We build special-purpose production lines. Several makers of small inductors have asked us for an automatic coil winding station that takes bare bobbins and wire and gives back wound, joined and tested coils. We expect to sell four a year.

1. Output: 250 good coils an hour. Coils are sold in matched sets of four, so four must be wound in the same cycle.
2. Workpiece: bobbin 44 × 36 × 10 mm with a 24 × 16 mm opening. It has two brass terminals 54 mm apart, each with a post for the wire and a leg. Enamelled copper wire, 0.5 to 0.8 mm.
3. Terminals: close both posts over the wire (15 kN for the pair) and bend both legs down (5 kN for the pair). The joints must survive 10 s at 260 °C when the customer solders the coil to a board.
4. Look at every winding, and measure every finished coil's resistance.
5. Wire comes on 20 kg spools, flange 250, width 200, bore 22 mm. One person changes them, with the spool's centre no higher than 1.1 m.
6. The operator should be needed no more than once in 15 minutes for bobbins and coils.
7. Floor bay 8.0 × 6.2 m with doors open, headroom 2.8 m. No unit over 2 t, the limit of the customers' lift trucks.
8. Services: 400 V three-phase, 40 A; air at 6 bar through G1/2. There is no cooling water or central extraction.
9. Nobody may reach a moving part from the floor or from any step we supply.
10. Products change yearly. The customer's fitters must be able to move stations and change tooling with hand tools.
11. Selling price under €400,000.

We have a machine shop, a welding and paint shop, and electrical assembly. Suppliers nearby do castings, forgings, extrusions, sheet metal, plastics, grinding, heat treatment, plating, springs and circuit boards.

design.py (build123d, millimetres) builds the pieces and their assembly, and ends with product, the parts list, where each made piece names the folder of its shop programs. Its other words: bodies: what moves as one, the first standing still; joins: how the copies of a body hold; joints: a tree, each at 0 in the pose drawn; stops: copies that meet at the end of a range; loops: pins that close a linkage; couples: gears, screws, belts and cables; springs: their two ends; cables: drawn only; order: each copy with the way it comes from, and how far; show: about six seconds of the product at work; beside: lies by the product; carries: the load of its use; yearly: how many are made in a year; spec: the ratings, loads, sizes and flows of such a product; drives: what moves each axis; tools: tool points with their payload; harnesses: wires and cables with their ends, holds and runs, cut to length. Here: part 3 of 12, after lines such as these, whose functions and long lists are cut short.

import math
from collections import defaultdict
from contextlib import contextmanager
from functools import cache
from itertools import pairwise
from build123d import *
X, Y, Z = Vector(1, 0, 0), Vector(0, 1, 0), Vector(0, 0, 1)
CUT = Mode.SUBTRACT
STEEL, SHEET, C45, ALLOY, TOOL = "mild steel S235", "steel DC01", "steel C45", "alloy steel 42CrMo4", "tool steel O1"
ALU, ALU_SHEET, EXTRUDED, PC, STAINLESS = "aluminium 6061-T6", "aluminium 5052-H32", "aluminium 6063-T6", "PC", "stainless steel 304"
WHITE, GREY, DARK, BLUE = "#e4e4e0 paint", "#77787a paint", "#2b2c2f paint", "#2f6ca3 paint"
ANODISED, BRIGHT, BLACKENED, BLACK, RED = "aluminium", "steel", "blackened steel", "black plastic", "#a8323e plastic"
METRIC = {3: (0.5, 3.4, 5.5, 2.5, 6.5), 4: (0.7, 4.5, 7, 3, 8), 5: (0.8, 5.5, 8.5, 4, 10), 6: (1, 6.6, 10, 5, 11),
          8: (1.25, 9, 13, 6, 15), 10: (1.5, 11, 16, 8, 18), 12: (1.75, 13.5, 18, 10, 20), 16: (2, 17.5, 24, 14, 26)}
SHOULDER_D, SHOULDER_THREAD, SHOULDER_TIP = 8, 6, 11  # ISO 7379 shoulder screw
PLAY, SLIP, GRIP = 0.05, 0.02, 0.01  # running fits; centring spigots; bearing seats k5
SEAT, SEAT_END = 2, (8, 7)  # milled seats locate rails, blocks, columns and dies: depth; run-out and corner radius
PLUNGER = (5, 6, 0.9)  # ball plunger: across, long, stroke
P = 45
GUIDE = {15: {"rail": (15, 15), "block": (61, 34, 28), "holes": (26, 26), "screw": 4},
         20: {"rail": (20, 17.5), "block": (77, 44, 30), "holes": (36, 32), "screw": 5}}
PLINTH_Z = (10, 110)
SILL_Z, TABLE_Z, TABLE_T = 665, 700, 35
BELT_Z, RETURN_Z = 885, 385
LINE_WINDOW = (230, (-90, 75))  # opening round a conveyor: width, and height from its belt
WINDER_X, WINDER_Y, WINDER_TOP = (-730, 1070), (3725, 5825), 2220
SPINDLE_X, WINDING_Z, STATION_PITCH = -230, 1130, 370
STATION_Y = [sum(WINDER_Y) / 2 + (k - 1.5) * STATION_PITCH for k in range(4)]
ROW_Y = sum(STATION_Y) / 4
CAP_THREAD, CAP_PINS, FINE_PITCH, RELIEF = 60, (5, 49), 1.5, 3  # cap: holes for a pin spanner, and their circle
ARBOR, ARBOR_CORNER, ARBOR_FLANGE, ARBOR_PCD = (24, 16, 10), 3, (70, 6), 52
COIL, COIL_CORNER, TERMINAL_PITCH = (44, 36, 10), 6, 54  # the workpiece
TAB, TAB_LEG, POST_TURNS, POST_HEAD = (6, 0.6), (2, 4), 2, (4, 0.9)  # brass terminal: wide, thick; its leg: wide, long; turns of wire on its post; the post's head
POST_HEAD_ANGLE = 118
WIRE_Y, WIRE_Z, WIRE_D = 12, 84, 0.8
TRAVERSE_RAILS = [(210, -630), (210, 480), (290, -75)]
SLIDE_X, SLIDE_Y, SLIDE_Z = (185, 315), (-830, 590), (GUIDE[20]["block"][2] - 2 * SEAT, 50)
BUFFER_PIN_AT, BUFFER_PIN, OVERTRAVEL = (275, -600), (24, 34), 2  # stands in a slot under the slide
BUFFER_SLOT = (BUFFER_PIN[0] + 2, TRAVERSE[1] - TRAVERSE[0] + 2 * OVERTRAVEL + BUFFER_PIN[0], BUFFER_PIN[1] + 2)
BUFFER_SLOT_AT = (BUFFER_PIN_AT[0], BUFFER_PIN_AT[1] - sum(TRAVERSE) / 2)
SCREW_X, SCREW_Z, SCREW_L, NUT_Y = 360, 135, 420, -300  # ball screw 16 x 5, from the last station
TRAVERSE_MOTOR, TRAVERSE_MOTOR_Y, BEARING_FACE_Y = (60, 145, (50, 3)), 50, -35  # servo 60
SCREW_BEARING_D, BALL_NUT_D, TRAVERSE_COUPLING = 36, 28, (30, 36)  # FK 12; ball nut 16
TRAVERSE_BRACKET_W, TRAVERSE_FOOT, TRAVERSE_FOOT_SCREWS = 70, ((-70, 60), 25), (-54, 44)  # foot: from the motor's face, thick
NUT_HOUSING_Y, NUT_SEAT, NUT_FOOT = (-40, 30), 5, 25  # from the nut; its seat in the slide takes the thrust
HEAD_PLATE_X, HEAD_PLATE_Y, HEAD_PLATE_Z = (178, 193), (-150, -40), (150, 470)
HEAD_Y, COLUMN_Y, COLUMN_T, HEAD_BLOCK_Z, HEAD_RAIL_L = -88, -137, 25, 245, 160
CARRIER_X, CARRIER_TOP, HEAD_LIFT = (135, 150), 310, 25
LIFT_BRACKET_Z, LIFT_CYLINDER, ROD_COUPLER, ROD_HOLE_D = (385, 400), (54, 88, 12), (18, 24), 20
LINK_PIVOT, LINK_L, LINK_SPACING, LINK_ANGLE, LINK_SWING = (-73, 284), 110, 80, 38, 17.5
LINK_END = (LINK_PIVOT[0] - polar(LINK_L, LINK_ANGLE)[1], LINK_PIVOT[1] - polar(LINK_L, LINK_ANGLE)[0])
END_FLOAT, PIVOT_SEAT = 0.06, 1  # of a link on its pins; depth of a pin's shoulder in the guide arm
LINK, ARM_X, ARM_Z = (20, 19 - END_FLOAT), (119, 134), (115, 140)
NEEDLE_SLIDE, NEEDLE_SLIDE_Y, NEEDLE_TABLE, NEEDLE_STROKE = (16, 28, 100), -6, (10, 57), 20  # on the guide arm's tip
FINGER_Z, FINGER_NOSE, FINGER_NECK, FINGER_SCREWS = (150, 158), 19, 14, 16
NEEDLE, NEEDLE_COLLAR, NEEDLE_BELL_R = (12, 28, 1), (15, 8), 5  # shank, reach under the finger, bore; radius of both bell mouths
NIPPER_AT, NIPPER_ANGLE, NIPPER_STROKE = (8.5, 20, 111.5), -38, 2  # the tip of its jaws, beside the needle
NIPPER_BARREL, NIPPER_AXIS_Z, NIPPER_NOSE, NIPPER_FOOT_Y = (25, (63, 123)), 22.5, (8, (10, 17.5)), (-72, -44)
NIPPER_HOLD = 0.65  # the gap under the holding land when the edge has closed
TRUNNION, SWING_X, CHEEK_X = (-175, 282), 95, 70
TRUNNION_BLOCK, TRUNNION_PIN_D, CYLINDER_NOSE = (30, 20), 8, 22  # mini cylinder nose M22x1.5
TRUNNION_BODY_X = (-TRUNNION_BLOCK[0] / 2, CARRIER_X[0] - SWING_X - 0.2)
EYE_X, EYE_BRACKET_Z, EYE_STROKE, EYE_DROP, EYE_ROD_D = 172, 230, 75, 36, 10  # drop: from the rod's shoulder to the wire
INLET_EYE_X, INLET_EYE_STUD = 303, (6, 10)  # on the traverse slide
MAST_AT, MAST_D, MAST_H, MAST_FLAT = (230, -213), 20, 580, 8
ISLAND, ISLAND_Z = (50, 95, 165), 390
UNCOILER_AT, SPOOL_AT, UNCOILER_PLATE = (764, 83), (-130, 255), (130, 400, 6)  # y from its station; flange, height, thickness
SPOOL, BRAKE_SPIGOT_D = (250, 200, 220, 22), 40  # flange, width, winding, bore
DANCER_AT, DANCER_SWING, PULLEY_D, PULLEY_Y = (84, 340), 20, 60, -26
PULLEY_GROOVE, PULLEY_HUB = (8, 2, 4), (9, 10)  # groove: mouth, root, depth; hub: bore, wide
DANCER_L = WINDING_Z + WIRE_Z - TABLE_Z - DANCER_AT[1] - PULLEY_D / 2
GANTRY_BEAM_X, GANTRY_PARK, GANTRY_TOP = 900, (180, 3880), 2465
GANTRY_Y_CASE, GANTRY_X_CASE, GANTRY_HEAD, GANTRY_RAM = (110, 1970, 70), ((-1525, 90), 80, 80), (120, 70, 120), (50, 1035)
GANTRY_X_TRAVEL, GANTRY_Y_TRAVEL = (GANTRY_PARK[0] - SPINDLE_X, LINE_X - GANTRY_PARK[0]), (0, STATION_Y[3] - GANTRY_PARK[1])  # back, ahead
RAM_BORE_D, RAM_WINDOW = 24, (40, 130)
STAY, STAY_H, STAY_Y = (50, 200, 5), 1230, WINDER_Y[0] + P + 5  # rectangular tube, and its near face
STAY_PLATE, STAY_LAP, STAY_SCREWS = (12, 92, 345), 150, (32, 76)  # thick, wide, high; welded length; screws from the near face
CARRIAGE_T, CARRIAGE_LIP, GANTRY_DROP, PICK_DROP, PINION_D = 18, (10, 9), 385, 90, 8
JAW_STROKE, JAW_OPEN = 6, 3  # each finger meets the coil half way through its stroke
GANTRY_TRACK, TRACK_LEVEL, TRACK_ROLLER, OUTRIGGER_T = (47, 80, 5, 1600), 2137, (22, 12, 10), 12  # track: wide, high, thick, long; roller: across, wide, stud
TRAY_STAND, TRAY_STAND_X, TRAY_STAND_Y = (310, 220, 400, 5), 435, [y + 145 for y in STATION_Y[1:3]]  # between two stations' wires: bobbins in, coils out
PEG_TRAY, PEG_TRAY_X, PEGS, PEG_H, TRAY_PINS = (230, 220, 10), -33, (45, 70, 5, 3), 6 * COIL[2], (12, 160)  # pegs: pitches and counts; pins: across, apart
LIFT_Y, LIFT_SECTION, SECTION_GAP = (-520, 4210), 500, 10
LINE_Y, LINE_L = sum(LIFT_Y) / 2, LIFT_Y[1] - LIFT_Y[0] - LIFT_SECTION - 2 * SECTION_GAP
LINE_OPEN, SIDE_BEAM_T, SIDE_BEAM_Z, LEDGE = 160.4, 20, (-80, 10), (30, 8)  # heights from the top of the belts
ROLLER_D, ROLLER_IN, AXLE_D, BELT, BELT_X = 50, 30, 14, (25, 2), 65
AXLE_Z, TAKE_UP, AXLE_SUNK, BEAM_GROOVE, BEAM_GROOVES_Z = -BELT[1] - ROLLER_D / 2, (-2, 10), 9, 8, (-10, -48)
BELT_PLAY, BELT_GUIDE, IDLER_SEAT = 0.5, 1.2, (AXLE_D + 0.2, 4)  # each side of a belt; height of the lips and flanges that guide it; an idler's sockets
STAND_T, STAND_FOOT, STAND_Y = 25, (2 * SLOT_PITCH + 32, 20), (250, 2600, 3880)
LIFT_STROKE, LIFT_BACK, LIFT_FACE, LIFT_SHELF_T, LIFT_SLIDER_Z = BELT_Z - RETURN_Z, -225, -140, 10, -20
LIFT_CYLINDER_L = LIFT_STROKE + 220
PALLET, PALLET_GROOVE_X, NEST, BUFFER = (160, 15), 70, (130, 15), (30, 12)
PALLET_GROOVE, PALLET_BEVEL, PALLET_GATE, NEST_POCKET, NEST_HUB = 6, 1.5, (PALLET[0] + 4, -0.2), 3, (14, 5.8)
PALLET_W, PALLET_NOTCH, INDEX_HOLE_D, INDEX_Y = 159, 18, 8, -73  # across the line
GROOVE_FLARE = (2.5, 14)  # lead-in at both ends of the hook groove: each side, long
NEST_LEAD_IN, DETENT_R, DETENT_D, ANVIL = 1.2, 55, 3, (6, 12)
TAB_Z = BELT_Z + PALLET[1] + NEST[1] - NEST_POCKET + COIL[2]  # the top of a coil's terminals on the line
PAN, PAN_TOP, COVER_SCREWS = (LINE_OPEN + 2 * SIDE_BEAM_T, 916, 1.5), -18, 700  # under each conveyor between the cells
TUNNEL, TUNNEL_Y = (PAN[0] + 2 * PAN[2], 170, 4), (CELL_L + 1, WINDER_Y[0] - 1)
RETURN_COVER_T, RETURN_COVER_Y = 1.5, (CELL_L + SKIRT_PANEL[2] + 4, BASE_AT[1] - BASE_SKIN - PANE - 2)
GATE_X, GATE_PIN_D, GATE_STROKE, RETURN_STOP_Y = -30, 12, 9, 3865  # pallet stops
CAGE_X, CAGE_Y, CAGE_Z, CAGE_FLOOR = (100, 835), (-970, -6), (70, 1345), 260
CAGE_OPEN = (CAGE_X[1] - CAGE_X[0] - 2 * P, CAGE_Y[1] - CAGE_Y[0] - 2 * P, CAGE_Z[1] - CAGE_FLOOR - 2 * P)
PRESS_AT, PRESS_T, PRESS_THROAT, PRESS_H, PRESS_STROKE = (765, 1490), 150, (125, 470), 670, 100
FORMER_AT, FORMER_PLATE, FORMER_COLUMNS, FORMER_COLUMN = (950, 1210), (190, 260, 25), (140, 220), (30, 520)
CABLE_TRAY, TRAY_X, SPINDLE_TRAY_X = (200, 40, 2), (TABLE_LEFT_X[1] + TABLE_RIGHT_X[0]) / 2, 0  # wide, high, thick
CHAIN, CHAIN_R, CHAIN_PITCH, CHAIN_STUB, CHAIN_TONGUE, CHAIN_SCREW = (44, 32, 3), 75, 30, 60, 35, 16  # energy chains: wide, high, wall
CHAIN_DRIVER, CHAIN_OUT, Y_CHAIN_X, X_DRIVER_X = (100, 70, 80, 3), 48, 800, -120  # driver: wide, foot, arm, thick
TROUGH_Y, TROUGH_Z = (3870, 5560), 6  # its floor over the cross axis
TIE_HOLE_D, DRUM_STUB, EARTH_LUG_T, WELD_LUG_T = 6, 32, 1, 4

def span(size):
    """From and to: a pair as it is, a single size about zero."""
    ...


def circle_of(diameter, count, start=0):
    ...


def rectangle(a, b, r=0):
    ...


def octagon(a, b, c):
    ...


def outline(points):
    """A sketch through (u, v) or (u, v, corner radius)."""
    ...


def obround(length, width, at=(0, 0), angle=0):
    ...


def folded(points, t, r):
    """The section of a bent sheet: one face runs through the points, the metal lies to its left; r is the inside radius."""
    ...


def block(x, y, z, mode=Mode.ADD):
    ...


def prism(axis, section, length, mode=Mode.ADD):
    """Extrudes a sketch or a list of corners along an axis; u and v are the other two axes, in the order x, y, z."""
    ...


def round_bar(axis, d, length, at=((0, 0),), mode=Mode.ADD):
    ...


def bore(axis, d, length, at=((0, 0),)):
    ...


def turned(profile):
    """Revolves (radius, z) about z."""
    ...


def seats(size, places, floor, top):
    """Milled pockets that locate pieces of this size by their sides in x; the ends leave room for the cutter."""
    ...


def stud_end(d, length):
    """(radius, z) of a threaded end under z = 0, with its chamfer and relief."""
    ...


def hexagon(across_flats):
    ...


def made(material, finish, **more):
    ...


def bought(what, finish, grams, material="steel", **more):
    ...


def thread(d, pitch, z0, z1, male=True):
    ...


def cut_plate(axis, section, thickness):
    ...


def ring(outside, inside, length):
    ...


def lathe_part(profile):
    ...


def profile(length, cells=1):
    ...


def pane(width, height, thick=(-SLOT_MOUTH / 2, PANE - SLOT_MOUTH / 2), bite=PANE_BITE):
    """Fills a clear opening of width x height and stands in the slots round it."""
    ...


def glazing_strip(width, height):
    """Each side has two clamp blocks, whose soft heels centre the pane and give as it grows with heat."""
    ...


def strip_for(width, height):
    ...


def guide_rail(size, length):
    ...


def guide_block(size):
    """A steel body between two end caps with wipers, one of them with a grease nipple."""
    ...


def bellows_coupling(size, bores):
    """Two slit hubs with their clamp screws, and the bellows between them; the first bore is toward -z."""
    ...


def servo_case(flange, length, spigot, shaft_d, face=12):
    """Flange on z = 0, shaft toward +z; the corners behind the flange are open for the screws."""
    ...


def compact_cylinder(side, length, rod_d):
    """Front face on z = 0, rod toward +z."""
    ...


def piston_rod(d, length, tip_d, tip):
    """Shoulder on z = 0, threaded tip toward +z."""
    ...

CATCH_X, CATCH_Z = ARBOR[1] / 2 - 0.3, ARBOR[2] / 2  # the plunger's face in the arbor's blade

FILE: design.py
@made(ALU, "#303033 paint")
def make_traverse_slide():
    """Origin: that of the winding table."""
    (low, top), (length, w, _) = SLIDE_Z, GUIDE[20]["block"]
    with BuildPart() as p:
        block(SLIDE_X, SLIDE_Y, SLIDE_Z)
        seats((w, length), TRAVERSE_RAILS, low, low + SEAT)
        with Locations(*[(0, station - ROW_Y + COLUMN_Y) for station in STATION_Y]):
            block(SLIDE_X, COLUMN_T + PLAY, (top - SEAT, top), CUT)
        with Locations((0, STATION_Y[3] - ROW_Y + NUT_Y + sum(NUT_HOUSING_Y) / 2)):
            block(SLIDE_X, NUT_HOUSING_Y[1] - NUT_HOUSING_Y[0] + PLAY, (top - NUT_SEAT, top), CUT)
        prism("Z", obround(BUFFER_SLOT[1], BUFFER_SLOT[0], BUFFER_SLOT_AT, 90), (low, BUFFER_SLOT[2]), CUT)
    return p.part


@bought("stop bolt M12 with polyurethane buffer 24", "#c98a2b plastic", 70, threads=thread(12, 1.75, 0, -18))
def make_traverse_buffer():
    d, h = BUFFER_PIN
    with BuildPart() as p:
        turned([(0, -18), (6, -18), (6, 0), (8, 0), (8, h - 16), (d / 2, h - 16), (d / 2, h, 1.5), (0, h)])
        prism("Z", hexagon(19), (0, 8))
    return p.part


@made(ALU, ANODISED)
def make_traverse_bracket():
    """Origin: on the table, under the motor's face."""
    nose, spigot, ((toe, heel), t) = BEARING_FACE_Y - TRAVERSE_MOTOR_Y, TRAVERSE_MOTOR[2], TRAVERSE_FOOT
    foot = [(-20, t, 12), (toe, t), (toe, 0), (heel, 0), (heel, t), (0, t, 12)]
    with BuildPart() as p:
        prism("X", foot + [(0, SCREW_Z + 33), (nose, SCREW_Z + 33), (nose, SCREW_Z - 33), (-20, SCREW_Z - 33, 12)], TRAVERSE_BRACKET_W)
        bore("Y", SCREW_BEARING_D, (nose, 0), [(0, SCREW_Z)])  # FK 12 mount
        bore("Y", spigot[0], (-spigot[1] - 0.5, 0), [(0, SCREW_Z)])  # servo 60 input
        prism("X", obround(44, 16, (-32, SCREW_Z + 8)), (0, TRAVERSE_BRACKET_W / 2), CUT)  # for the coupling's key
    return p.part


TRAVERSE_SERVO = "servo motor 60, 400 V 400 W, 1.3 N m, 3000 rpm, with encoder"


@bought(TRAVERSE_SERVO, "#1c1c1e paint", 1500)
def make_traverse_motor():
    flange, length, _ = TRAVERSE_MOTOR
    case = servo_case(*TRAVERSE_MOTOR, 14, 8)
    with BuildPart() as p:
        add(case)
        prism("Z", octagon(flange, flange, 4), (-length, -45))
        round_bar("X", 24, (28, 55), [(v, 20 - length) for v in span(31)])  # M23 sockets
    return p.part


@bought(TRAVERSE_SERVO, BRIGHT, 70)
def make_traverse_motor_shaft():
    return lathe_part([(0, -29.9), (7, -29.9), (7, 30), (0, 30)])


@bought("bellows coupling 14/10 with clamp hubs, 4 N m", ANODISED, 60, "aluminium")
def make_traverse_coupling():
    return bellows_coupling(TRAVERSE_COUPLING, (14, 10))


BALL_SCREW = "ball screw 16x5, 420 long, with flanged nut and fixed bearing FK 12"


@bought(BALL_SCREW, BLACKENED, 260)
def make_screw_bearing():
    with BuildPart() as p:
        round_bar("Z", SCREW_BEARING_D - PLAY, (-17, 0))
        round_bar("Z", 54, (0, 10))
        bore("Z", 12 + PLAY, (-17, 10))
    return p.part


@bought(BALL_SCREW, BRIGHT, 700)
def make_ball_screw():
    return lathe_part([(0, -59), (5, -59), (5, -44), (6, -44), (6, -35), (9.5, -35), (9.5, -27.05), (6, -27.05), (6, 0.05), (8, 0.05), (8, SCREW_L), (0, SCREW_L)])


@bought(BALL_SCREW, BRIGHT, 200)
def make_ball_nut():
    r = (BALL_NUT_D - 2 * SLIP) / 2
    with BuildPart() as p:
        turned([(8.05, -32), (r, -32), (r, 0), (24, 0), (24, 10), (8.05, 10)])
        round_bar("X", 6, (20, 34), [(0, 5)])  # grease nipple
    return p.part


@made(ALU, ANODISED)
def make_nut_housing():
    low = SLIDE_Z[1] - NUT_SEAT - SCREW_Z
    with BuildPart() as p:
        prism("Y", [(-120, low), (-50, low), (28, -28), (28, 28), (-40, 28), (-70, low + NUT_FOOT, 12), (-120, low + NUT_FOOT)], NUT_HOUSING_Y)
        bore("Y", BALL_NUT_D, NUT_HOUSING_Y)  # ball nut 16
    return p.part


# ---------------------------------------------------------------- winding head

@made(ALU, ANODISED)
def make_head_column():
    return cut_plate("Y", [(0, -SEAT), (115, -SEAT), (115, 20), (60, 20, 10), (30, 280), (0, 280)], COLUMN_T)


@made(ALU, ANODISED)
def make_head_plate():
    """Origin: on the front face, behind the guide block."""
    (y0, y1), (z0, z1) = (y - HEAD_Y for y in HEAD_PLATE_Y), (z - HEAD_BLOCK_Z for z in HEAD_PLATE_Z)
    return cut_plate("X", [(y0, z0), (y1, z0), (y1, z1 - 60), (25, z1 - 30, 10), (25, z1 + 65), (-18, z1 + 65), (-18, z1, 10), (y0, z1)], (0, HEAD_PLATE_X[1] - HEAD_PLATE_X[0]))


@bought("linear guide 15, rail 160 with square block", BRIGHT, 230)
def make_short_rail():
    return guide_rail(15, HEAD_RAIL_L)


@bought("linear guide 15, rail 160 with square block", BRIGHT, 180)
def make_short_rail_block():
    return guide_block(15)


@made(C45, "nickel")
def make_head_carrier():
    """Origin: on the back face, at the middle of the guide block."""
    top, t = CARRIER_TOP - HEAD_BLOCK_Z, CARRIER_X[1] - CARRIER_X[0]
    with BuildPart() as p:
        prism("X", [(32, -70), (32, top), (-40, top, 10), (-52, top + 13), (-117, top + 13), (-134, top - 8), (-134, -80), (-119, -100), (-80, -100), (-60, -70, 10)], (-t, 0))
        bore("X", TRUNNION_PIN_D, (-t, 0), [(TRUNNION[0] - HEAD_Y, TRUNNION[1] - HEAD_BLOCK_Z)])
    return p.part


@made(ALU, "#4a4a4c paint")
def make_lift_bracket():
    t = LIFT_BRACKET_Z[1] - LIFT_BRACKET_Z[0]
    with BuildPart() as p:
        block((-30, HEAD_PLATE_X[0] - sum(CARRIER_X) / 2), 60, (-t, 0))
        bore("Z", ROD_HOLE_D, (-t, 0))
    return p.part


HEAD_CYLINDER = "compact air cylinder 40 x 25, ISO 21287, with position sensor, pilot check valve and rod coupler"


@bought(HEAD_CYLINDER, ANODISED, 420, "aluminium")
def make_lift_cylinder():
    return compact_cylinder(*LIFT_CYLINDER)


@bought(HEAD_CYLINDER, "chrome", 130, threads=thread(8, 1.25, 0, 12))
def make_lift_rod():
    rod, (d, h) = piston_rod(LIFT_CYLINDER[2], LIFT_BRACKET_Z[1] - CARRIER_TOP + 70, 8, 12), ROD_COUPLER
    with BuildPart() as p:
        add(rod)
        round_bar("Z", d, (-h - 6, -6))
        prism("Z", hexagon(13), (-5, 0))
        prism("Z", hexagon(15), (-h - 12, -h - 6))
    return p.part


@made(C45, "nickel")
def make_swing_link():
    """Origin: the fixed pivot, at the carrier's face; it hangs along -z. Eye and boss fill the shoulders of their pins."""
    (w, t), back = LINK, ARM_X[0] - CARRIER_X[0] - END_FLOAT / 2
    with BuildPart() as p:
        prism("X", octagon(w, (-LINK_L - w / 2, w / 2), 4), (back - t, back))
        round_bar("X", 16, (back, -END_FLOAT / 2))
        bore("X", SHOULDER_D, (back - t, 0), [(0, 0), (0, -LINK_L)])
    return p.part


@made(C45, "#55524e paint")
def make_guide_arm():
    """Origin: the upper link's pin, on the front face."""
    (low, high), tip = (z - LINK_END[1] for z in ARM_Z), NEEDLE_SLIDE_Y + NEEDLE_SLIDE[1] / 2 - LINK_END[0]
    return cut_plate("X", [(-12, 12, 6), (12, 12, 6), (12, high, 8), (tip, high), (tip, low), (24, low, 8), (12, -LINK_SPACING - 12), (-12, -LINK_SPACING - 12, 6)],
                     (0, ARM_X[1] - ARM_X[0]))


NEEDLE_DRIVE = "mini slide actuator with ball screw and closed-loop stepper motor, stroke 20, 60 N, 24 V 12 W"


@bought(NEEDLE_DRIVE, "#55524e paint", 210, "aluminium")
def make_needle_slide():
    """Origin: behind its middle, level with the guide arm's lower edge. It moves the needle along the spindle, by one wire's width a turn."""
    t, w, h = NEEDLE_SLIDE
    with BuildPart() as p:
        block((-t, 0), w, (7, h))
        block((-t, 5 - t), w / 2 + PLAY, (h - NEEDLE_TABLE[1] - NEEDLE_STROKE, h - 5), CUT)
    return p.part


@bought(NEEDLE_DRIVE, BRIGHT, 110)
def make_needle_table():
    (back, w, top), (t, h) = NEEDLE_SLIDE, NEEDLE_TABLE
    with BuildPart() as p:
        block((-back - t, -back - 0.5), w, (top - h, top))
        block((-back - 0.5, 5 - back - PLAY), w / 2, (top - h, top - 5))
    return p.part


@made(C45, "nickel")
def make_needle_finger():
    """Origin: on the needle's axis, on the top face. It is cranked, so that the wire passes on one side of it and the nipper's barrel on the other."""
    root, nose = ARM_X[0] - NEEDLE_SLIDE[0] - 0.5, FINGER_NOSE / 2
    near, far = (NEEDLE_SLIDE_Y - WIRE_Y + v for v in span(NEEDLE_SLIDE[1] - 2))
    rim = [(root, near), (root, far), (2 * nose, far, 8), (nose, nose, 7), (-nose, nose, 7), (-nose, far - FINGER_NECK, 10), (root - 28, far - FINGER_NECK, 8), (root - 12, near)]
    with BuildPart() as p:
        prism("Z", rim, (FINGER_Z[0] - FINGER_Z[1], 0))
        bore("Z", NEEDLE[0], (FINGER_Z[0] - FINGER_Z[1], 0))
    return p.part


@bought("carbide winding needle, shank 12, bore 1, polished bell mouths R5", "#55585c paint", 75, "tungsten carbide")
def make_winding_needle():
    """The wire turns a right angle at each end, over six times its own diameter."""
    (d, reach, inside), (collar, high) = NEEDLE, NEEDLE_COLLAR
    r, end = d / 2 - SLIP, FINGER_Z[0] - FINGER_Z[1] - reach
    return lathe_part([(inside / 2, end, NEEDLE_BELL_R), (r, end, 0.4), (r, 0), (collar / 2, 0), (collar / 2, high, 1.5), (inside / 2, high, NEEDLE_BELL_R)])


NIPPER = "cut-and-hold wire nipper, tandem air cylinder with two pistons 22 x 2, 430 N"


@bought(NIPPER, "nickel", 230)
def make_nipper():
    """Origin: between the tips of the jaws; x runs along the barrel. The ledge of its foot lies on the guide arm."""
    (d, barrel), (w, (low, high)) = NIPPER_BARREL, NIPPER_NOSE
    face, ledge, along = ARM_X[0] - NIPPER_AT[0], ARM_Z[1] - NIPPER_AT[2], tuple(y - NIPPER_AT[1] for y in NIPPER_FOOT_Y)
    with BuildPart() as p:
        round_bar("X", d, barrel, [(0, NIPPER_AXIS_Z)])
        prism("Z", octagon((-4, barrel[0] + 10), w, 1.5), (low + 0.5, high))
        block((-4, -NIPPER_STROKE / 2), 4, (0, high))
        for x, z in (((face - 14, face), (low + 2, ledge)), ((face - 14, face + 6), (ledge, ledge + 4))):
            prism("Z", Rot(0, 0, -NIPPER_ANGLE) * outline(rectangle(x, along)), z)
        block((-NIPPER_STROKE / 2, barrel[0]), 4 + PLAY, (low + 2 - PLAY, high - 2 + PLAY), CUT)
        block((-NIPPER_STROKE / 2, 5), 4 + PLAY, (0, low + 2), CUT)
    return p.part


@bought(NIPPER, BRIGHT, 8)
def make_nipper_jaw():
    """Its bevelled edge cuts on the coil's side; the land beside the edge goes on holding the end that comes from the needle."""
    edge, (low, high) = NIPPER_STROKE / 2, NIPPER_NOSE[1]
    land = edge + NIPPER_HOLD
    with BuildPart() as p:
        prism("Z", [(4, -2), (4, 2), (edge, 2), (edge + 1.5, 1), (land, 0.5), (land, -2)], (0, high - 2))
        block((4, NIPPER_BARREL[1][0]), 4, (low + 2, high - 2))
    return p.part


def trunnion_pin():
    """(radius, x) of the two pins, from the cheek to the carrier."""
    r, front, back = (TRUNNION_PIN_D - PLAY) / 2, CHEEK_X - SWING_X, CARRIER_X[1] - SWING_X - 3
    return [(0, front), (r - 0.5, front), (r, front + 0.5), (r, back - 0.5), (r - 0.5, back), (0, back)]


@made(C45, "nickel", threads=thread(CYLINDER_NOSE, FINE_PITCH, *span(TRUNNION_BLOCK[1]), False))
def make_trunnion_block():
    with BuildPart() as p:
        revolve(outline([(x, r) for r, x in trunnion_pin()]), Axis.X)
        block(TRUNNION_BODY_X, *TRUNNION_BLOCK)
        bore("Z", CYLINDER_NOSE, TRUNNION_BLOCK[1])
    return p.part


@made(C45, "#6e5f55 paint")
def make_trunnion_cheek():
    deep, inside = CARRIER_X[0] - CHEEK_X, SWING_X - TRUNNION_BLOCK[0] / 2 - 0.2 - CHEEK_X
    with BuildPart() as p:
        prism("Z", [(0, 25), (inside, 25), (inside, -27, 7), (deep, -27), (deep, -47), (0, -47)], 34)
        bore("X", TRUNNION_PIN_D, (0, inside))
    return p.part


SWING_CYLINDER = "round air cylinder 20 x 30, ISO 6432, with rod end and sensors"


@bought(SWING_CYLINDER, "stainless steel", 210, threads=thread(CYLINDER_NOSE, FINE_PITCH, -10, 10))
def make_swing_cylinder():
    with BuildPart() as p:
        turned([(4.03, 10), (11, 10), (11, -10), (13.5, -10), (13.5, -35), (10.7, -35), (10.7, -160), (13.5, -160), (13.5, -190), (8, -190), (8, -230), (0, -230), (0, -150), (4.03, -150)])
        with Locations((-12, 0, -62), (-12, 0, -125)):
            block(12, 20, 18)
    return p.part


@bought(SWING_CYLINDER, "chrome", 80)
def make_swing_rod():
    with BuildPart() as p:
        round_bar("Z", 8, (-170, -30))
        round_bar("Z", 9.8, (-32, -8))
        round_bar("X", 19, 10)
        bore("X", SHOULDER_D, 10)
    return p.part


@made(ALU, ANODISED, threads=thread(CYLINDER_NOSE, FINE_PITCH, -20, 0, False))
def make_eye_bracket():
    back, edge = HEAD_PLATE_X[1] - EYE_X, HEAD_PLATE_Y[1] - WIRE_Y
    with BuildPart() as p:
        prism("Z", [(-19, edge + 8), (-19, 19, 8), (back + 12, 19, 8), (back + 12, edge - 30), (back, edge - 30), (back, edge + 8, 7)], (-20, 0))
        bore("Z", CYLINDER_NOSE, (-20, 0))
    return p.part


EYE_CYLINDER = "round air cylinder 25 x 75, ISO 6432, non-rotating through rod with a ceramic eye, with sensors"


@bought(EYE_CYLINDER, "stainless steel", 330, threads=thread(CYLINDER_NOSE, FINE_PITCH, 0, 20))
def make_eye_cylinder():
    with BuildPart() as p:
        turned([(0, 20), (11, 20), (11, 0), (15, 0), (15, -28), (13.2, -28), (13.2, -195), (15, -195), (15, -222), (0, -222)])
        prism("Z", octagon(EYE_ROD_D + PLAY, EYE_ROD_D + PLAY, 1), (-222, 20), CUT)
        with Locations((-14, 0, -55), (-14, 0, -165)):
            block(12, 20, 20)
    return p.part


def wire_eye(z, stem):
    """A flat holder that reaches stem far from its ceramic eye at this height."""
    prism("X", obround(abs(stem) + 14, 14, (0, z + stem / 2), 90), 6)
    with Locations(*[Plane((3 * side, 0, z), z_dir=X * side) for side in (-1, 1)]):
        CounterSinkHole(1.5, 4)


@bought(EYE_CYLINDER, "chrome", 290)
def make_eye_rod():
    """Leads the wire to the needle: down in the dancer's line for winding, and up, taking in the slack, while the bobbins are changed."""
    with BuildPart() as p:
        prism("Z", hexagon(15), (0, 22))
        wire_eye(EYE_DROP, -18)
        prism("Z", octagon(EYE_ROD_D, EYE_ROD_D, 1), (-170, 0))  # square in the front bearing
        round_bar("Z", EYE_ROD_D - 1, (-410, -170))
    return p.part


@bought("ceramic wire guide eye on a stud M6 with lock nut", BLACKENED, 25, threads=thread(INLET_EYE_STUD[0], 1, 0, -INLET_EYE_STUD[1]))
def make_inlet_eye():
    """Keeps the wire under the traverse's screw."""
    d, stud = INLET_EYE_STUD
    with BuildPart() as p:
        round_bar("Z", d, (-stud, 22))
        prism("Z", hexagon(10), (0, 5))
        wire_eye(WIRE_Z - SLIDE_Z[1], -10)
    return p.part


@made(STAINLESS, "stainless steel", threads=thread(12, 1.75, -4, -21))
def make_hose_mast():
    r = MAST_D / 2
    with BuildPart() as p:
        turned(stud_end(12, 21) + [(r, 0), (r, MAST_H - 1), (r - 1, MAST_H), (0, MAST_H)])
        with Locations((0, 0, ISLAND_Z - SLIDE_Z[1])):
            block((MAST_FLAT, r), MAST_D, ISLAND[2] + 1, CUT)  # seat of the valve island
    return p.part


@bought("valve island 4 x 5/2 with sensor inputs and stepper output, 24 V, IO-Link", "#e8701a plastic", 650, "PA6-GF30")
def make_head_valves():
    d, w, h = ISLAND
    with BuildPart() as p:
        prism("X", rectangle(w, h, 6), (0, d))
        round_bar("X", 14, (-8, 0), [(v, z) for v in span(w - 30) for z in (-54, -18, 18, 54)])  # M12 sockets
    return p.part


# ---------------------------------------------------------------- uncoiler

@made(STEEL, WHITE)
def make_uncoiler_stand():
    """An angle on end: its web faces the rear doors and carries the brake, its flange the dancer."""
    flange, h, t = UNCOILER_PLATE
    with BuildPart() as p:
        prism("Z", folded([(t, SPOOL_AT[0] - 80), (t, 0), (flange, 0)], t, t), (0, h))
        bore("X", BRAKE_SPIGOT_D + 0.4, (0, t), [SPOOL_AT])
    return p.part


UNWIND_BRAKE = "hysteresis unwind brake 24 V 12 W, 3 N m, with expanding clamp mandrel 22"


@bought(UNWIND_BRAKE, "#1c1c1e paint", 3200)
def make_unwind_brake():
    spigot = (BRAKE_SPIGOT_D - PLAY) / 2
    return lathe_part([(0, -62), (48, -62), (48, -8), (65, -8), (65, 0), (spigot, 0), (spigot, 5), (11.03, 5), (11.03, -50), (0, -50)])


@bought(UNWIND_BRAKE, BRIGHT, 900)
def make_unwind_mandrel():
    """The hexagon at its tip draws a cone into three jaws, which grip the spool's bore."""
    with BuildPart() as p:
        turned([(0, -49.9), (11, -49.9), (11, 8), (18, 8), (18, 14), (10.9, 14), (10.9, 150), (11.02, 152), (11.02, 210), (10, 214), (0, 214)])
        with PolarLocations(0, 3):
            block((6, 12), 1.5, (120, 214), CUT)
        prism("Z", hexagon(17), (214, 230))
    return p.part


@bought("spool K250 of enamelled copper wire 0.8", "copper", 20000, "copper", prop=True)
def make_wire_spool():
    flange, w, full, hole_d = SPOOL
    return lathe_part([(hole_d / 2, 0), (flange / 2, 0), (flange / 2, 20), (full / 2, 20), (full / 2, w - 20), (flange / 2, w - 20), (flange / 2, w), (hole_d / 2, w)])


DANCER_UNIT = "wire tensioner: air vane actuator with angle sensor, 40 degrees, 4 N m, dancer arm and ball-bearing pulley"


@bought(DANCER_UNIT, ANODISED, 380, "aluminium", threads=thread(20, 1.5, 0, 6))
def make_dancer_actuator():
    return lathe_part([(0, -55), (28, -55), (28, 0), (10, 0), (10, 6), (6.03, 6), (6.03, -30), (0, -30)])

@bought(DANCER_UNIT, ANODISED, 170, "aluminium")
def make_dancer_arm():
    """Origin: on its shaft, at the stand's front face."""
    (d, w), tip = PULLEY_HUB, [(0, DANCER_L)]
    with BuildPart() as p:
        round_bar("Y", 12, (-10, UNCOILER_PLATE[2] + 29.9))
        prism("Y", obround(DANCER_L + 24, 24, (0, DANCER_L / 2), 90), (-20, -10))
        round_bar("Y", d + 3, (PULLEY_Y - w / 2 - 2, -20), tip)
        bore("Y", d + 3, (PULLEY_Y - w / 2 - PLAY, PULLEY_Y + w / 2 + PLAY), tip)
        round_bar("Y", d - PLAY, (PULLEY_Y - w / 2 - 2, -20), tip)
    return p.part


@bought(DANCER_UNIT, "white plastic", 45, "acetal (POM)")
def make_dancer_pulley():
    (mouth, root, deep), (d, w), r = PULLEY_GROOVE, PULLEY_HUB, (PULLEY_D - WIRE_D) / 2
    half = [(d / 2, w / 2), (r + deep, w / 2), (r + deep, mouth / 2), (r, root / 2)]
    return lathe_part(half + [(u, -z) for u, z in half[::-1]])


# ---------------------------------------------------------------- transfer gantry

Y_AXIS = "belt axis actuator 110, stroke 1500, with servo gear motor 400 V 750 W"
X_AXIS = "belt axis actuator 80, stroke 800, 1615 long, with servo gear motor 400 V 400 W and outboard roller"
Z_AXIS = "cantilever axis actuator 50, stroke 400, with braked servo gear motor 400 V 200 W"
GRIPPER = "parallel gripper, air cylinder 25 with rack and pinion, 2 x 6 stroke, with fingers"


@bought(Y_AXIS, ANODISED, 24000, "aluminium")
def make_gantry_y_case():
    w, length, h = GANTRY_Y_CASE
    with BuildPart() as p:
        prism("Y", octagon(w, (-h, 0), 4), length)
        block(40, length - 120, (-h, 25 - h), CUT)
        block((-w / 2 - 220, -w / 2 + 4), (length / 2 - 90, length / 2 - 10), (-h, 0))
    return p.part


@bought(Y_AXIS, ANODISED, 2200, "aluminium")
def make_gantry_y_carriage():
    with BuildPart() as p:
        block(108, 200, (0, CARRIAGE_T))
        block(39.9, 200, (CARRIAGE_T, CARRIAGE_T + 25.9))
        with GridLocations(0, GANTRY_X_CASE[1] + CARRIAGE_LIP[0] + SLIP, 1, 2):  # these lips keep the cross axis square
            block(108, CARRIAGE_LIP[0], (-CARRIAGE_LIP[1], 0))
    return p.part


def roller_place():
    """The outboard roller's middle, from the cross axis's origin."""
    middle = WINDER_TOP - 2 * P - GANTRY_Y_CASE[2] - 1 - CARRIAGE_T - GANTRY_X_CASE[2] / 2
    return Vector(GANTRY_X_CASE[0][0] - OUTRIGGER_T - 2 - TRACK_ROLLER[1] / 2, 0, TRACK_LEVEL + TRACK_ROLLER[0] / 2 - middle)


@bought(X_AXIS, ANODISED, 13500, "aluminium")
def make_gantry_x_case():
    (x, w, h), (_, wide, stud), roller = GANTRY_X_CASE, TRACK_ROLLER, roller_place()
    with BuildPart() as p:
        prism("X", octagon(w, h, 4), x)
        block((SPINDLE_X - GANTRY_BEAM_X - 110, -150), (-w / 2, 20 - w / 2), 30, CUT)
        block((x[1] - 60, x[1]), (w / 2, w / 2 + 190), 60)
        prism("X", octagon(w, (-h / 2, roller.Z + 16), 4), (x[0] - OUTRIGGER_T, x[0]))
        for d, reach, mode in ((stud + 4, wide / 2 + 2, Mode.ADD), (stud + 4, wide / 2 + PLAY, CUT), (stud - PLAY, wide / 2 + 2, Mode.ADD)):
            round_bar("X", d, (roller.X - reach, roller.X + reach), [(0, roller.Z)], mode)
    return p.part


@bought(X_AXIS, BRIGHT, 30)
def make_gantry_roller():
    d, wide, stud = TRACK_ROLLER
    return ring(d, stud, wide)


@made(STEEL, "nickel")
def make_gantry_track():
    """Carries the cross axis's outer end. Origin: on the lintel's face, level with the running face."""
    w, h, t, length = GANTRY_TRACK
    return cut_plate("Y", folded([(0, h - t), (0, -t), (w, -t)], t, t), length)


@made(STEEL, WHITE)
def make_gantry_stay():
    """Takes the long axis's thrust straight down to two legs of the base, so that the guard carries only the gantry's weight."""
    wide, deep, wall = STAY
    with BuildPart() as p:
        with BuildSketch():
            RectangleRounded(wide, deep, 1.5 * wall)
            RectangleRounded(wide - 2 * wall, deep - 2 * wall, 0.5 * wall, mode=CUT)
        extrude(amount=STAY_H)
    return p.part


@made(STEEL, WHITE)
def make_stay_plate():
    t, w, h = STAY_PLATE
    return cut_plate("X", rectangle((0, w), (0, h), 6), (0, t))


@made(STEEL, WHITE)
def make_tray_stand():
    w, length, h, t = TRAY_STAND
    with BuildPart() as p:
        prism("Y", folded([(w / 2, -h), (w / 2, 0), (-w / 2, 0), (-w / 2, -h)], t, t), length)
    return p.part


@bought("peg tray for 90 bobbins or coils, six on a peg", "#8f8f8b plastic", 620, "PP", prop=True)
def make_peg_tray():
    w, length, t = PEG_TRAY
    with BuildPart() as p:
        prism("Z", rectangle(w, length, 10), (0, t))
        round_bar("Z", TRAY_PINS[0] - 0.3, (-TRAY_STAND[3], 0), [(0, v) for v in span(TRAY_PINS[1])])
        with BuildSketch(Plane.XY.offset(t)), GridLocations(*PEGS):
            RectangleRounded(ARBOR[1] - 0.5, ARBOR[0] - 0.5, ARBOR_CORNER)
        extrude(amount=PEG_H)
        chamfer(p.edges().group_by(Axis.Z)[-1], 2)
    return p.part


@bought(X_AXIS, ANODISED, 1200, "aluminium")
def make_gantry_x_carriage():
    with BuildPart() as p:
        block(160, (0, CARRIAGE_T), 76)
        block(160, (CARRIAGE_T, CARRIAGE_T + 20.9), 29.9)
    return p.part


@bought(Z_AXIS, "#303033 paint", 3400, "aluminium")
def make_gantry_z_head():
    with BuildPart() as p:
        block(*GANTRY_HEAD)
        block((-GANTRY_HEAD[0] / 2 - 150, 0), 60, (-30, GANTRY_X_CASE[2] / 2))
        block(GANTRY_RAM[0] + 0.1, GANTRY_RAM[0] + 0.1, GANTRY_HEAD[2], CUT)
    return p.part


@bought(Z_AXIS, WHITE, 3000, "aluminium")
def make_gantry_z_ram():
    w, length = GANTRY_RAM
    with BuildPart() as p:
        prism("Z", octagon(w, w, 3), (0, length))
        bore("Z", RAM_BORE_D, (RAM_WINDOW[0], length))  # for the gripper's hoses
        block((0, w / 2), 16, RAM_WINDOW, CUT)
    return p.part


def chain_runs(back, ahead):
    """Straight lengths of an energy chain's moving and fixed run, for so much travel toward its bend and away from it."""
    return CHAIN_STUB + back / 2, CHAIN_STUB + ahead / 2


def energy_chain(runs):
    """Origin: under the middle of the bend, which points to -x. The lines are pressed in between the tongues on the outside."""
    (w, h, t), (moving, fixed), middle = CHAIN, runs, CHAIN_R + CHAIN[1] / 2
    count = round(math.pi * CHAIN_R / CHAIN_PITCH)
    links = [Pos(x, 0, h / 2) for x in range(CHAIN_PITCH // 2, int(fixed) - 6, CHAIN_PITCH)]
    links += [Pos(0, 0, middle) * Rot(0, 180 * (k + 0.5) / count, 0) * Pos(0, 0, -CHAIN_R) for k in range(count)]
    links += [Pos(x, 0, middle + CHAIN_R) * Rot(0, 180, 0) for x in range(CHAIN_PITCH // 2, int(moving) - 6, CHAIN_PITCH)]
    with BuildSketch() as band:
        with Locations((0, middle)):
            Circle(middle)
            Circle(middle - h, mode=CUT)
            Rectangle(middle, 2 * middle, align=(Align.MIN, Align.CENTER), mode=CUT)
        Polygon(*[q[:2] for q in rectangle((0, fixed), (0, h))], align=None)
        Polygon(*[q[:2] for q in rectangle((0, moving), (2 * middle - h, 2 * middle))], align=None)
    with BuildPart() as p:
        with Locations(*links):
            block(12, w - t, (h / 2 - t, h / 2 - 0.5))
        for side in (-1, 1):
            prism("Y", band.sketch, (side * (w / 2 - t), side * w / 2))
            with Locations(*links):
                block(12, (side * 9, side * (w - t) / 2), (0.5 - h / 2, t - h / 2))
        block((fixed - 30, fixed), w, (0, t))  # end bracket, with a raised tongue for the tie
        block((fixed - 4, fixed + CHAIN_TONGUE), 12, (t, 2 * t))
    return p.part


@bought("energy chain 38 x 26, R 75, 1.1 m, with end brackets", BLACK, 520, "PA6-GF30")
def make_long_energy_chain():
    return energy_chain(chain_runs(*GANTRY_Y_TRAVEL))


@bought("energy chain 38 x 26, R 75, 0.75 m, with end brackets", BLACK, 360, "PA6-GF30")
def make_cross_energy_chain():
    return energy_chain(chain_runs(*GANTRY_X_TRAVEL))


def chain_driver(raised):
    """Stands on a carriage and takes the moving end of a chain along, which lies so much higher than its foot."""
    (w, foot, arm, t), top = CHAIN_DRIVER, 2 * CHAIN_R + CHAIN[1] + raised + 0.5
    return cut_plate("Y", folded([(-foot, 0), (0, 0), (0, top), (arm, top)], t, t), w)


@made(ALU_SHEET, ANODISED)
def make_long_axis_driver():
    return chain_driver(TROUGH_Z)


@made(ALU_SHEET, ANODISED)
def make_cross_axis_driver():
    return chain_driver(0)


@made("galvanised steel DX51D", "zinc steel")
def make_gantry_trough():
    """Origin: on its floor, under the chain's middle."""
    t, wall, lip = CABLE_TRAY[2], GANTRY_BEAM_X - GANTRY_Y_CASE[0] / 2 - Y_CHAIN_X, -CHAIN[0] / 2 - 8
    return cut_plate("Y", folded([(lip, 25), (lip, -t), (wall, -t), (wall, 60)], t, t), TROUGH_Y[1] - TROUGH_Y[0])


@bought(GRIPPER, ANODISED, 420, "aluminium")
def make_gripper():
    with BuildPart() as p:
        block(64, 44, (-65, 0))
        block(64, 14.1, (-65, -53), CUT)
        bore("Z", 4 + PLAY, (-53, -43))
        bore("Z", 6 + PLAY, (-43.05, -39.95))
    return p.part


@bought(GRIPPER, BRIGHT, 5)
def make_gripper_pinion():
    return lathe_part([(0, -64), (PINION_D / 2, -64), (PINION_D / 2, -53.05), (2, -53.05), (2, -43), (3, -43), (3, -40), (0, -40)])


@bought(GRIPPER, BLACKENED, 50)
def make_gripper_finger():
    face, heel = COIL[1] / 2 + JAW_OPEN, 15
    with BuildPart() as p:
        prism("Y", [(heel, -53.05), (30, -53.05), (30, -80), (face + 4, -90), (face + 4, -130), (face, -130), (face, -72), (heel, -72)], 14)
        block((2 * JAW_STROKE - heel + 0.1, heel), (PINION_D / 2 + PLAY, 7), (-64, -53.05))  # rack
    return p.part


# ---------------------------------------------------------------- pallet loop

def side_beam_section():
    (low, high), t = SIDE_BEAM_Z, SIDE_BEAM_T
    grooves = [point for z in sorted(BEAM_GROOVES_Z) for point in
               ((t, z - BEAM_GROOVE / 2), (t - BEAM_GROOVE, z - BEAM_GROOVE / 2), (t - BEAM_GROOVE, z + BEAM_GROOVE / 2), (t, z + BEAM_GROOVE / 2))]
    bed, lip = -BELT[1], BELT_GUIDE - BELT[1]
    inner, outer = (BELT_X - LINE_OPEN / 2 + u for u in span(BELT[0] + 2 * BELT_PLAY))
    ledge = [(0, lip), (outer, lip), (outer, bed), (inner, bed), (inner, lip), (-LEDGE[0], lip), (-LEDGE[0], bed - LEDGE[1]), (0, bed - LEDGE[1])]
    return [(0, low), (t, low), *grooves, (t, high), (0, high), *ledge]


def side_beam(length):
    """Origin: on the inner face, level with the top of the belts. The drum's axle is clamped in slots, which take up the belts; the idler's lies in sockets."""
    _, clear, _, _, sink = METRIC[8]
    with BuildPart() as p:
        prism("Y", side_beam_section(), length)
        for end in (-1, 1):
            block((-LEDGE[0], 0), (end * length / 2, end * (length / 2 - 2 * ROLLER_IN)), SIDE_BEAM_Z, CUT)
            middle = (end * (length / 2 - ROLLER_IN + sum(TAKE_UP) / 2), AXLE_Z)
            for wide, floor in ((clear, 0), (sink, SIDE_BEAM_T - AXLE_SUNK)):
                prism("X", obround(TAKE_UP[1] - TAKE_UP[0] + wide, wide, middle), (floor, SIDE_BEAM_T), CUT)
            bore("X", IDLER_SEAT[0], (0, IDLER_SEAT[1]), [(end * (length / 2 - ROLLER_IN), AXLE_Z)])
    return p.part


@made(EXTRUDED, ANODISED)
def make_line_beam():
    return side_beam(LINE_L)


@made(EXTRUDED, ANODISED)
def make_gated_line_beam():
    beam = side_beam(LINE_L)
    with BuildPart() as p:
        add(beam)
        with Locations(*[(0, y - LINE_Y, 0) for _, y in (PRESS_AT, FORMER_AT)]):  # pallets leave sideways here
            block((0, SIDE_BEAM_T), PALLET_GATE[0], (PALLET_GATE[1], SIDE_BEAM_Z[1]), CUT)
    return p.part


@made(EXTRUDED, ANODISED)
def make_return_beam():
    return side_beam(LINE_L)


@made(EXTRUDED, ANODISED)
def make_lift_beam():
    return side_beam(LIFT_SECTION)


@made("acetal (POM)", "white plastic")
def make_lift_buffer():
    return cut_plate("Z", rectangle(LINE_OPEN + 2 * SIDE_BEAM_T, BUFFER[0], 3), (0, BUFFER[1]))


MOTOR_ROLLER, IDLE_ROLLER = "drum motor 50 x 159 for two T5 belts, 32 teeth, flanged, 24 V 50 W, 3 N m", "idler roller 50 x 159 for two T5 belts, flanged, with ball bearings"


@bought(MOTOR_ROLLER, BRIGHT, 180, threads=thread(8, 1.25, -LINE_OPEN / 2 - 10, -LINE_OPEN / 2 - DRUM_STUB))
def make_drum_motor_axle():
    """The motor's lead comes out of the hollow threaded stub."""
    end, tip = LINE_OPEN / 2, -LINE_OPEN / 2 - DRUM_STUB
    collar = [(AXLE_D / 2 + 5, end), (AXLE_D / 2 + 5, end - 3), (AXLE_D / 2, end - 3)]
    return lathe_part([(0, end), *collar, *[(r, -z) for r, z in collar[::-1]], (4, -end), (4, tip), (2.3, tip), (2.3, -end), (0, -end)])


@bought("nut M8 with wide flange 22", "zinc steel", 9, threads=thread(8, 1.25, 0, 8, False))
def make_axle_nut():
    with BuildPart() as p:
        round_bar("Z", 22, (0, 2))
        prism("Z", hexagon(13), (2, 8))
        bore("Z", 8, (0, 8))
    return p.part


def roller_shell():  # the teeth between each pair of flanges are left out
    r, rim, hub, end = ROLLER_D / 2, ROLLER_D / 2 + BELT_GUIDE, AXLE_D / 2, LINE_OPEN / 2
    inner, outer = (BELT_X + u for u in span(BELT[0] + 2 * BELT_PLAY))
    half = [(r, inner - 1.5), (rim, inner - 1.5), (rim, inner), (r, inner), (r, outer), (rim, outer), (rim, outer + 1.5),
            (hub + 6, outer + 1.5), (hub + 6, end - 3 - PLAY), (hub + PLAY, end - 3 - PLAY)]
    return lathe_part(half + [(u, -z) for u, z in half[::-1]])


@bought(MOTOR_ROLLER, "zinc steel", 1100)
def make_drum_motor_shell():
    return roller_shell()


@bought(IDLE_ROLLER, BRIGHT, 180)
def make_idler_axle():
    return lathe_part(rectangle((0, (AXLE_D - SLIP) / 2), LINE_OPEN + 2 * IDLER_SEAT[1]))


@bought(IDLE_ROLLER, "zinc steel", 420)
def make_idler_shell():
    return roller_shell()


def belt(length):  # its teeth are left out
    between = length - 2 * ROLLER_IN
    with BuildPart() as p:
        prism("X", obround(between + ROLLER_D + 2 * BELT[1], ROLLER_D + 2 * BELT[1]), BELT[0])
        prism("X", obround(between + ROLLER_D, ROLLER_D), BELT[0], CUT)
    return p.part


@bought("endless toothed belt 25 T5 8460, steel cords", "#2e3a33 plastic", 480, "rubber PU")
def make_line_belt():
    return belt(LINE_L)


@bought("endless toothed belt 25 T5 1040, steel cords", "#2e3a33 plastic", 60, "rubber PU")
def make_lift_belt():
    return belt(LIFT_SECTION)


def conveyor_stand(height):
    """Origin: level with the underside of the side beams."""
    inner, outer, foot, top = LINE_OPEN / 2, LINE_OPEN / 2 + SIDE_BEAM_T, STAND_FOOT[0] / 2, STAND_FOOT[1] - height
    half = [(foot, -height), (foot, top), (50, top, 12), (50, -20, 12), (outer, -20), (outer, 0), (inner, 0), (inner, 22)]
    with BuildPart() as p:
        prism("Y", half + [(-u, *rest) for u, *rest in half[::-1]], STAND_T)
        bore("Y", 12, STAND_T, [(u, 4) for u in span(LINE_OPEN + 8)])  # reliefs for the beams' corners
    return p.part


@made(ALU, ANODISED)
def make_line_stand():
    return conveyor_stand(BELT_Z + SIDE_BEAM_Z[0] - TABLE_Z)


@made(ALU, ANODISED)
def make_return_stand():
    return conveyor_stand(RETURN_Z + SIDE_BEAM_Z[0] - PLINTH_Z[1])


@made(PC, "clear")
def make_line_tunnel():
    w, h, t = TUNNEL
    return cut_plate("Y", folded([(-w / 2, -45), (-w / 2, h - 45), (w / 2, h - 45), (w / 2, -45)], t, 8), TUNNEL_Y[1] - TUNNEL_Y[0])


@made(SHEET, GREY)
def make_return_cover():
    w, low, high, t = TUNNEL[0], SIDE_BEAM_Z[0] + 10, LINE_WINDOW[1][1], RETURN_COVER_T
    return cut_plate("Y", folded([(-w / 2, low), (-w / 2, high), (w / 2, high), (w / 2, low)], t, 2), RETURN_COVER_Y[1] - RETURN_COVER_Y[0])


@made(SHEET, GREY)
def make_conveyor_pan():
    (w, length, t), low = PAN, SIDE_BEAM_Z[0] - 2
    return cut_plate("Y", folded([(w / 2, PAN_TOP), (w / 2, low), (-w / 2, low), (-w / 2, PAN_TOP)], t, 2), length)


def hook_groove():
    """The groove for the shuttles' hooks. Its flared ends gather the tooth, wherever the pallet runs in its lane."""
    (flare, long), u, v = GROOVE_FLARE, PALLET_GROOVE / 2, PALLET[0] / 2
    quarter = [(u, v - long, 0), (u + flare, v, 0), (u + flare, v + PALLET_GROOVE, u)]
    half = [(x, -y, r) for x, y, r in quarter[::-1]] + quarter
    return Pos(PALLET_GROOVE_X, 0) * outline(half + [(-x, -y, r) for x, y, r in half])


@made(ALU, "black anodised aluminium")
def make_pallet():
    length, t = PALLET
    with BuildPart() as p:
        prism("Z", octagon(PALLET_W, length, 5), (0, t))
        for end in (-1, 1):  # here a stop rises between two pallets that touch
            prism("Z", obround(2 * PALLET_NOTCH, PALLET_NOTCH, (end * GATE_X, end * length / 2), 90), (0, t), CUT)
        chamfer(p.faces().sort_by(Axis.Z)[0].edges(), PALLET_BEVEL)  # rides up onto lifts and tracks
        prism("Z", hook_groove(), (t - PALLET_GROOVE, t), CUT)
        bore("Z", INDEX_HOLE_D, (0, t), [(0, INDEX_Y)])
        bore("Z", PLUNGER[0], (0, t), [(-DETENT_R, 0)])
    return p.part


@made(C45, "nickel")
def make_pallet_nest():
    """A ball in the pallet holds it with the terminals along the line. The bobbin lies free in its pocket; the anvils take the tools' force."""
    (d, h), pocket = NEST, outline(rectangle(COIL[1] + 0.4, COIL[0] + 0.4, COIL_CORNER))
    with BuildPart() as p:
        turned([(SHOULDER_D / 2, 0), (d / 2 - 0.5, 0), (d / 2, 0.5), (d / 2, h - 0.5), (d / 2 - 0.5, h), (NEST_HUB[0] / 2, h),
                (NEST_HUB[0] / 2, NEST_HUB[1]), (SHOULDER_D / 2, NEST_HUB[1])])
        prism("Z", pocket, (h - NEST_POCKET, h), CUT)
        chamfer(p.faces().sort_by(Axis.Z)[-1].inner_wires()[0].edges(), NEST_LEAD_IN)
        bore("Z", ANVIL[0], (TAB_Z - TAB[1] - ANVIL[1] - BELT_Z - PALLET[1], h), [(0, v) for v in span(TERMINAL_PITCH)])
        bore("Z", DETENT_D, (0, h), circle_of(2 * DETENT_R, 2))
    return p.part


@bought("zirconia dowel pin 6 x 12", "white plastic", 2, "ceramic")
def make_nest_anvil():
    return lathe_part(rectangle((0, ANVIL[0] / 2 - SLIP), (-ANVIL[1], 0)))


def post_head():
    """(radius, height) of the cone into which the crimp punch upsets a terminal's post."""
    d, h = POST_HEAD
    return [(d / 2, 0), (d / 2 - h * math.tan(math.radians(POST_HEAD_ANGLE / 2)), h)]


@bought("wound coil on its bobbin with two terminals, the workpiece", "copper", 75, "copper", prop=True)
def make_coil():  # the bobbin's plastic insulates the terminals from arbor and nest; drawn finished and as one solid
    (length, w, h), (wide, t), end = COIL, TAB, (TERMINAL_PITCH + ANVIL[0]) / 2
    (rim, _), (crown, high) = post_head()
    with BuildPart() as p:
        prism("Z", rectangle(w, length, COIL_CORNER), (0, h))
        with Locations(Rot(0, 0, 0), Rot(0, 0, 180)):
            block(wide, (length / 2, end), (h - t, h))
            block(TAB_LEG[0], (end, end + t), (h - TAB_LEG[1], h))
            round_bar("Z", 2.8, (h, h + POST_TURNS * WIRE_D), [(0, TERMINAL_PITCH / 2)])
            with Locations((0, TERMINAL_PITCH / 2, h + POST_TURNS * WIRE_D + high / 2)):
                Cone(rim, crown, high)
        prism("Z", rectangle(ARBOR[1], ARBOR[0], ARBOR_CORNER), (0, h), CUT)
        bore("X", 3, ARBOR[1] + 2, [(0, CATCH_Z)])  # dimples for the arbor's ball
    return p.part


PALLET_STOP = "pallet stop, air cylinder 20 x 9, with presence sensor 24 V"


@bought(PALLET_STOP, BLACK, 160, "PA6-GF30")
def make_stop_gate():
    with BuildPart() as p:
        block((-LINE_OPEN / 2 - GATE_X, 20), 40, (-48, -BELT[1] - LEDGE[1]))
        bore("Z", GATE_PIN_D + PLAY, (-42, 0))
    return p.part


@bought(PALLET_STOP, BRIGHT, 35)
def make_stop_gate_pin():
    return lathe_part(rectangle((0, GATE_PIN_D / 2), (-41.9, -1)))


LIFT_DRIVE = "rodless air cylinder 32 x 500 with ball guide and pilot check valves"


@bought(LIFT_DRIVE, ANODISED, 4800, "aluminium")
def make_lift_drive():
    with BuildPart() as p:
        prism("Z", octagon((0, 64), 70, 4), LIFT_CYLINDER_L)
        block((44, 64), 24, LIFT_CYLINDER_L - 90, CUT)
    return p.part


@bought(LIFT_DRIVE, "#303033 paint", 900, "aluminium")
def make_lift_slider():
    with BuildPart() as p:
        block((65, LIFT_FACE - LIFT_BACK), 90, 120)
        block((44.1, 65), 23.9, 120)
    return p.part


@made(ALU_SHEET, ANODISED)
def make_lift_shelf():
    low = SIDE_BEAM_Z[0] - LIFT_SHELF_T
    return cut_plate("Y", folded([(LIFT_FACE, 130), (LIFT_FACE, low), (LINE_OPEN / 2 + SIDE_BEAM_T + 10, low)], LIFT_SHELF_T, 16), 200)


@made(EXTRUDED, ANODISED)
def make_cage_post():
    return profile(CAGE_Z[1] - CAGE_Z[0])


@made(EXTRUDED, ANODISED)
def make_cage_side_rail():
    return profile(CAGE_OPEN[1])


@made(EXTRUDED, ANODISED)
def make_cage_end_rail():
    return profile(CAGE_OPEN[0])


@made(EXTRUDED, ANODISED)
def make_cage_upright():
    return profile(CAGE_OPEN[2])


@made(PC, "clear")
def make_cage_side_pane():
    return pane(*CAGE_OPEN[1:])


@strip_for(*CAGE_OPEN[1:])
def make_cage_side_strip():
    return glazing_strip(*CAGE_OPEN[1:])
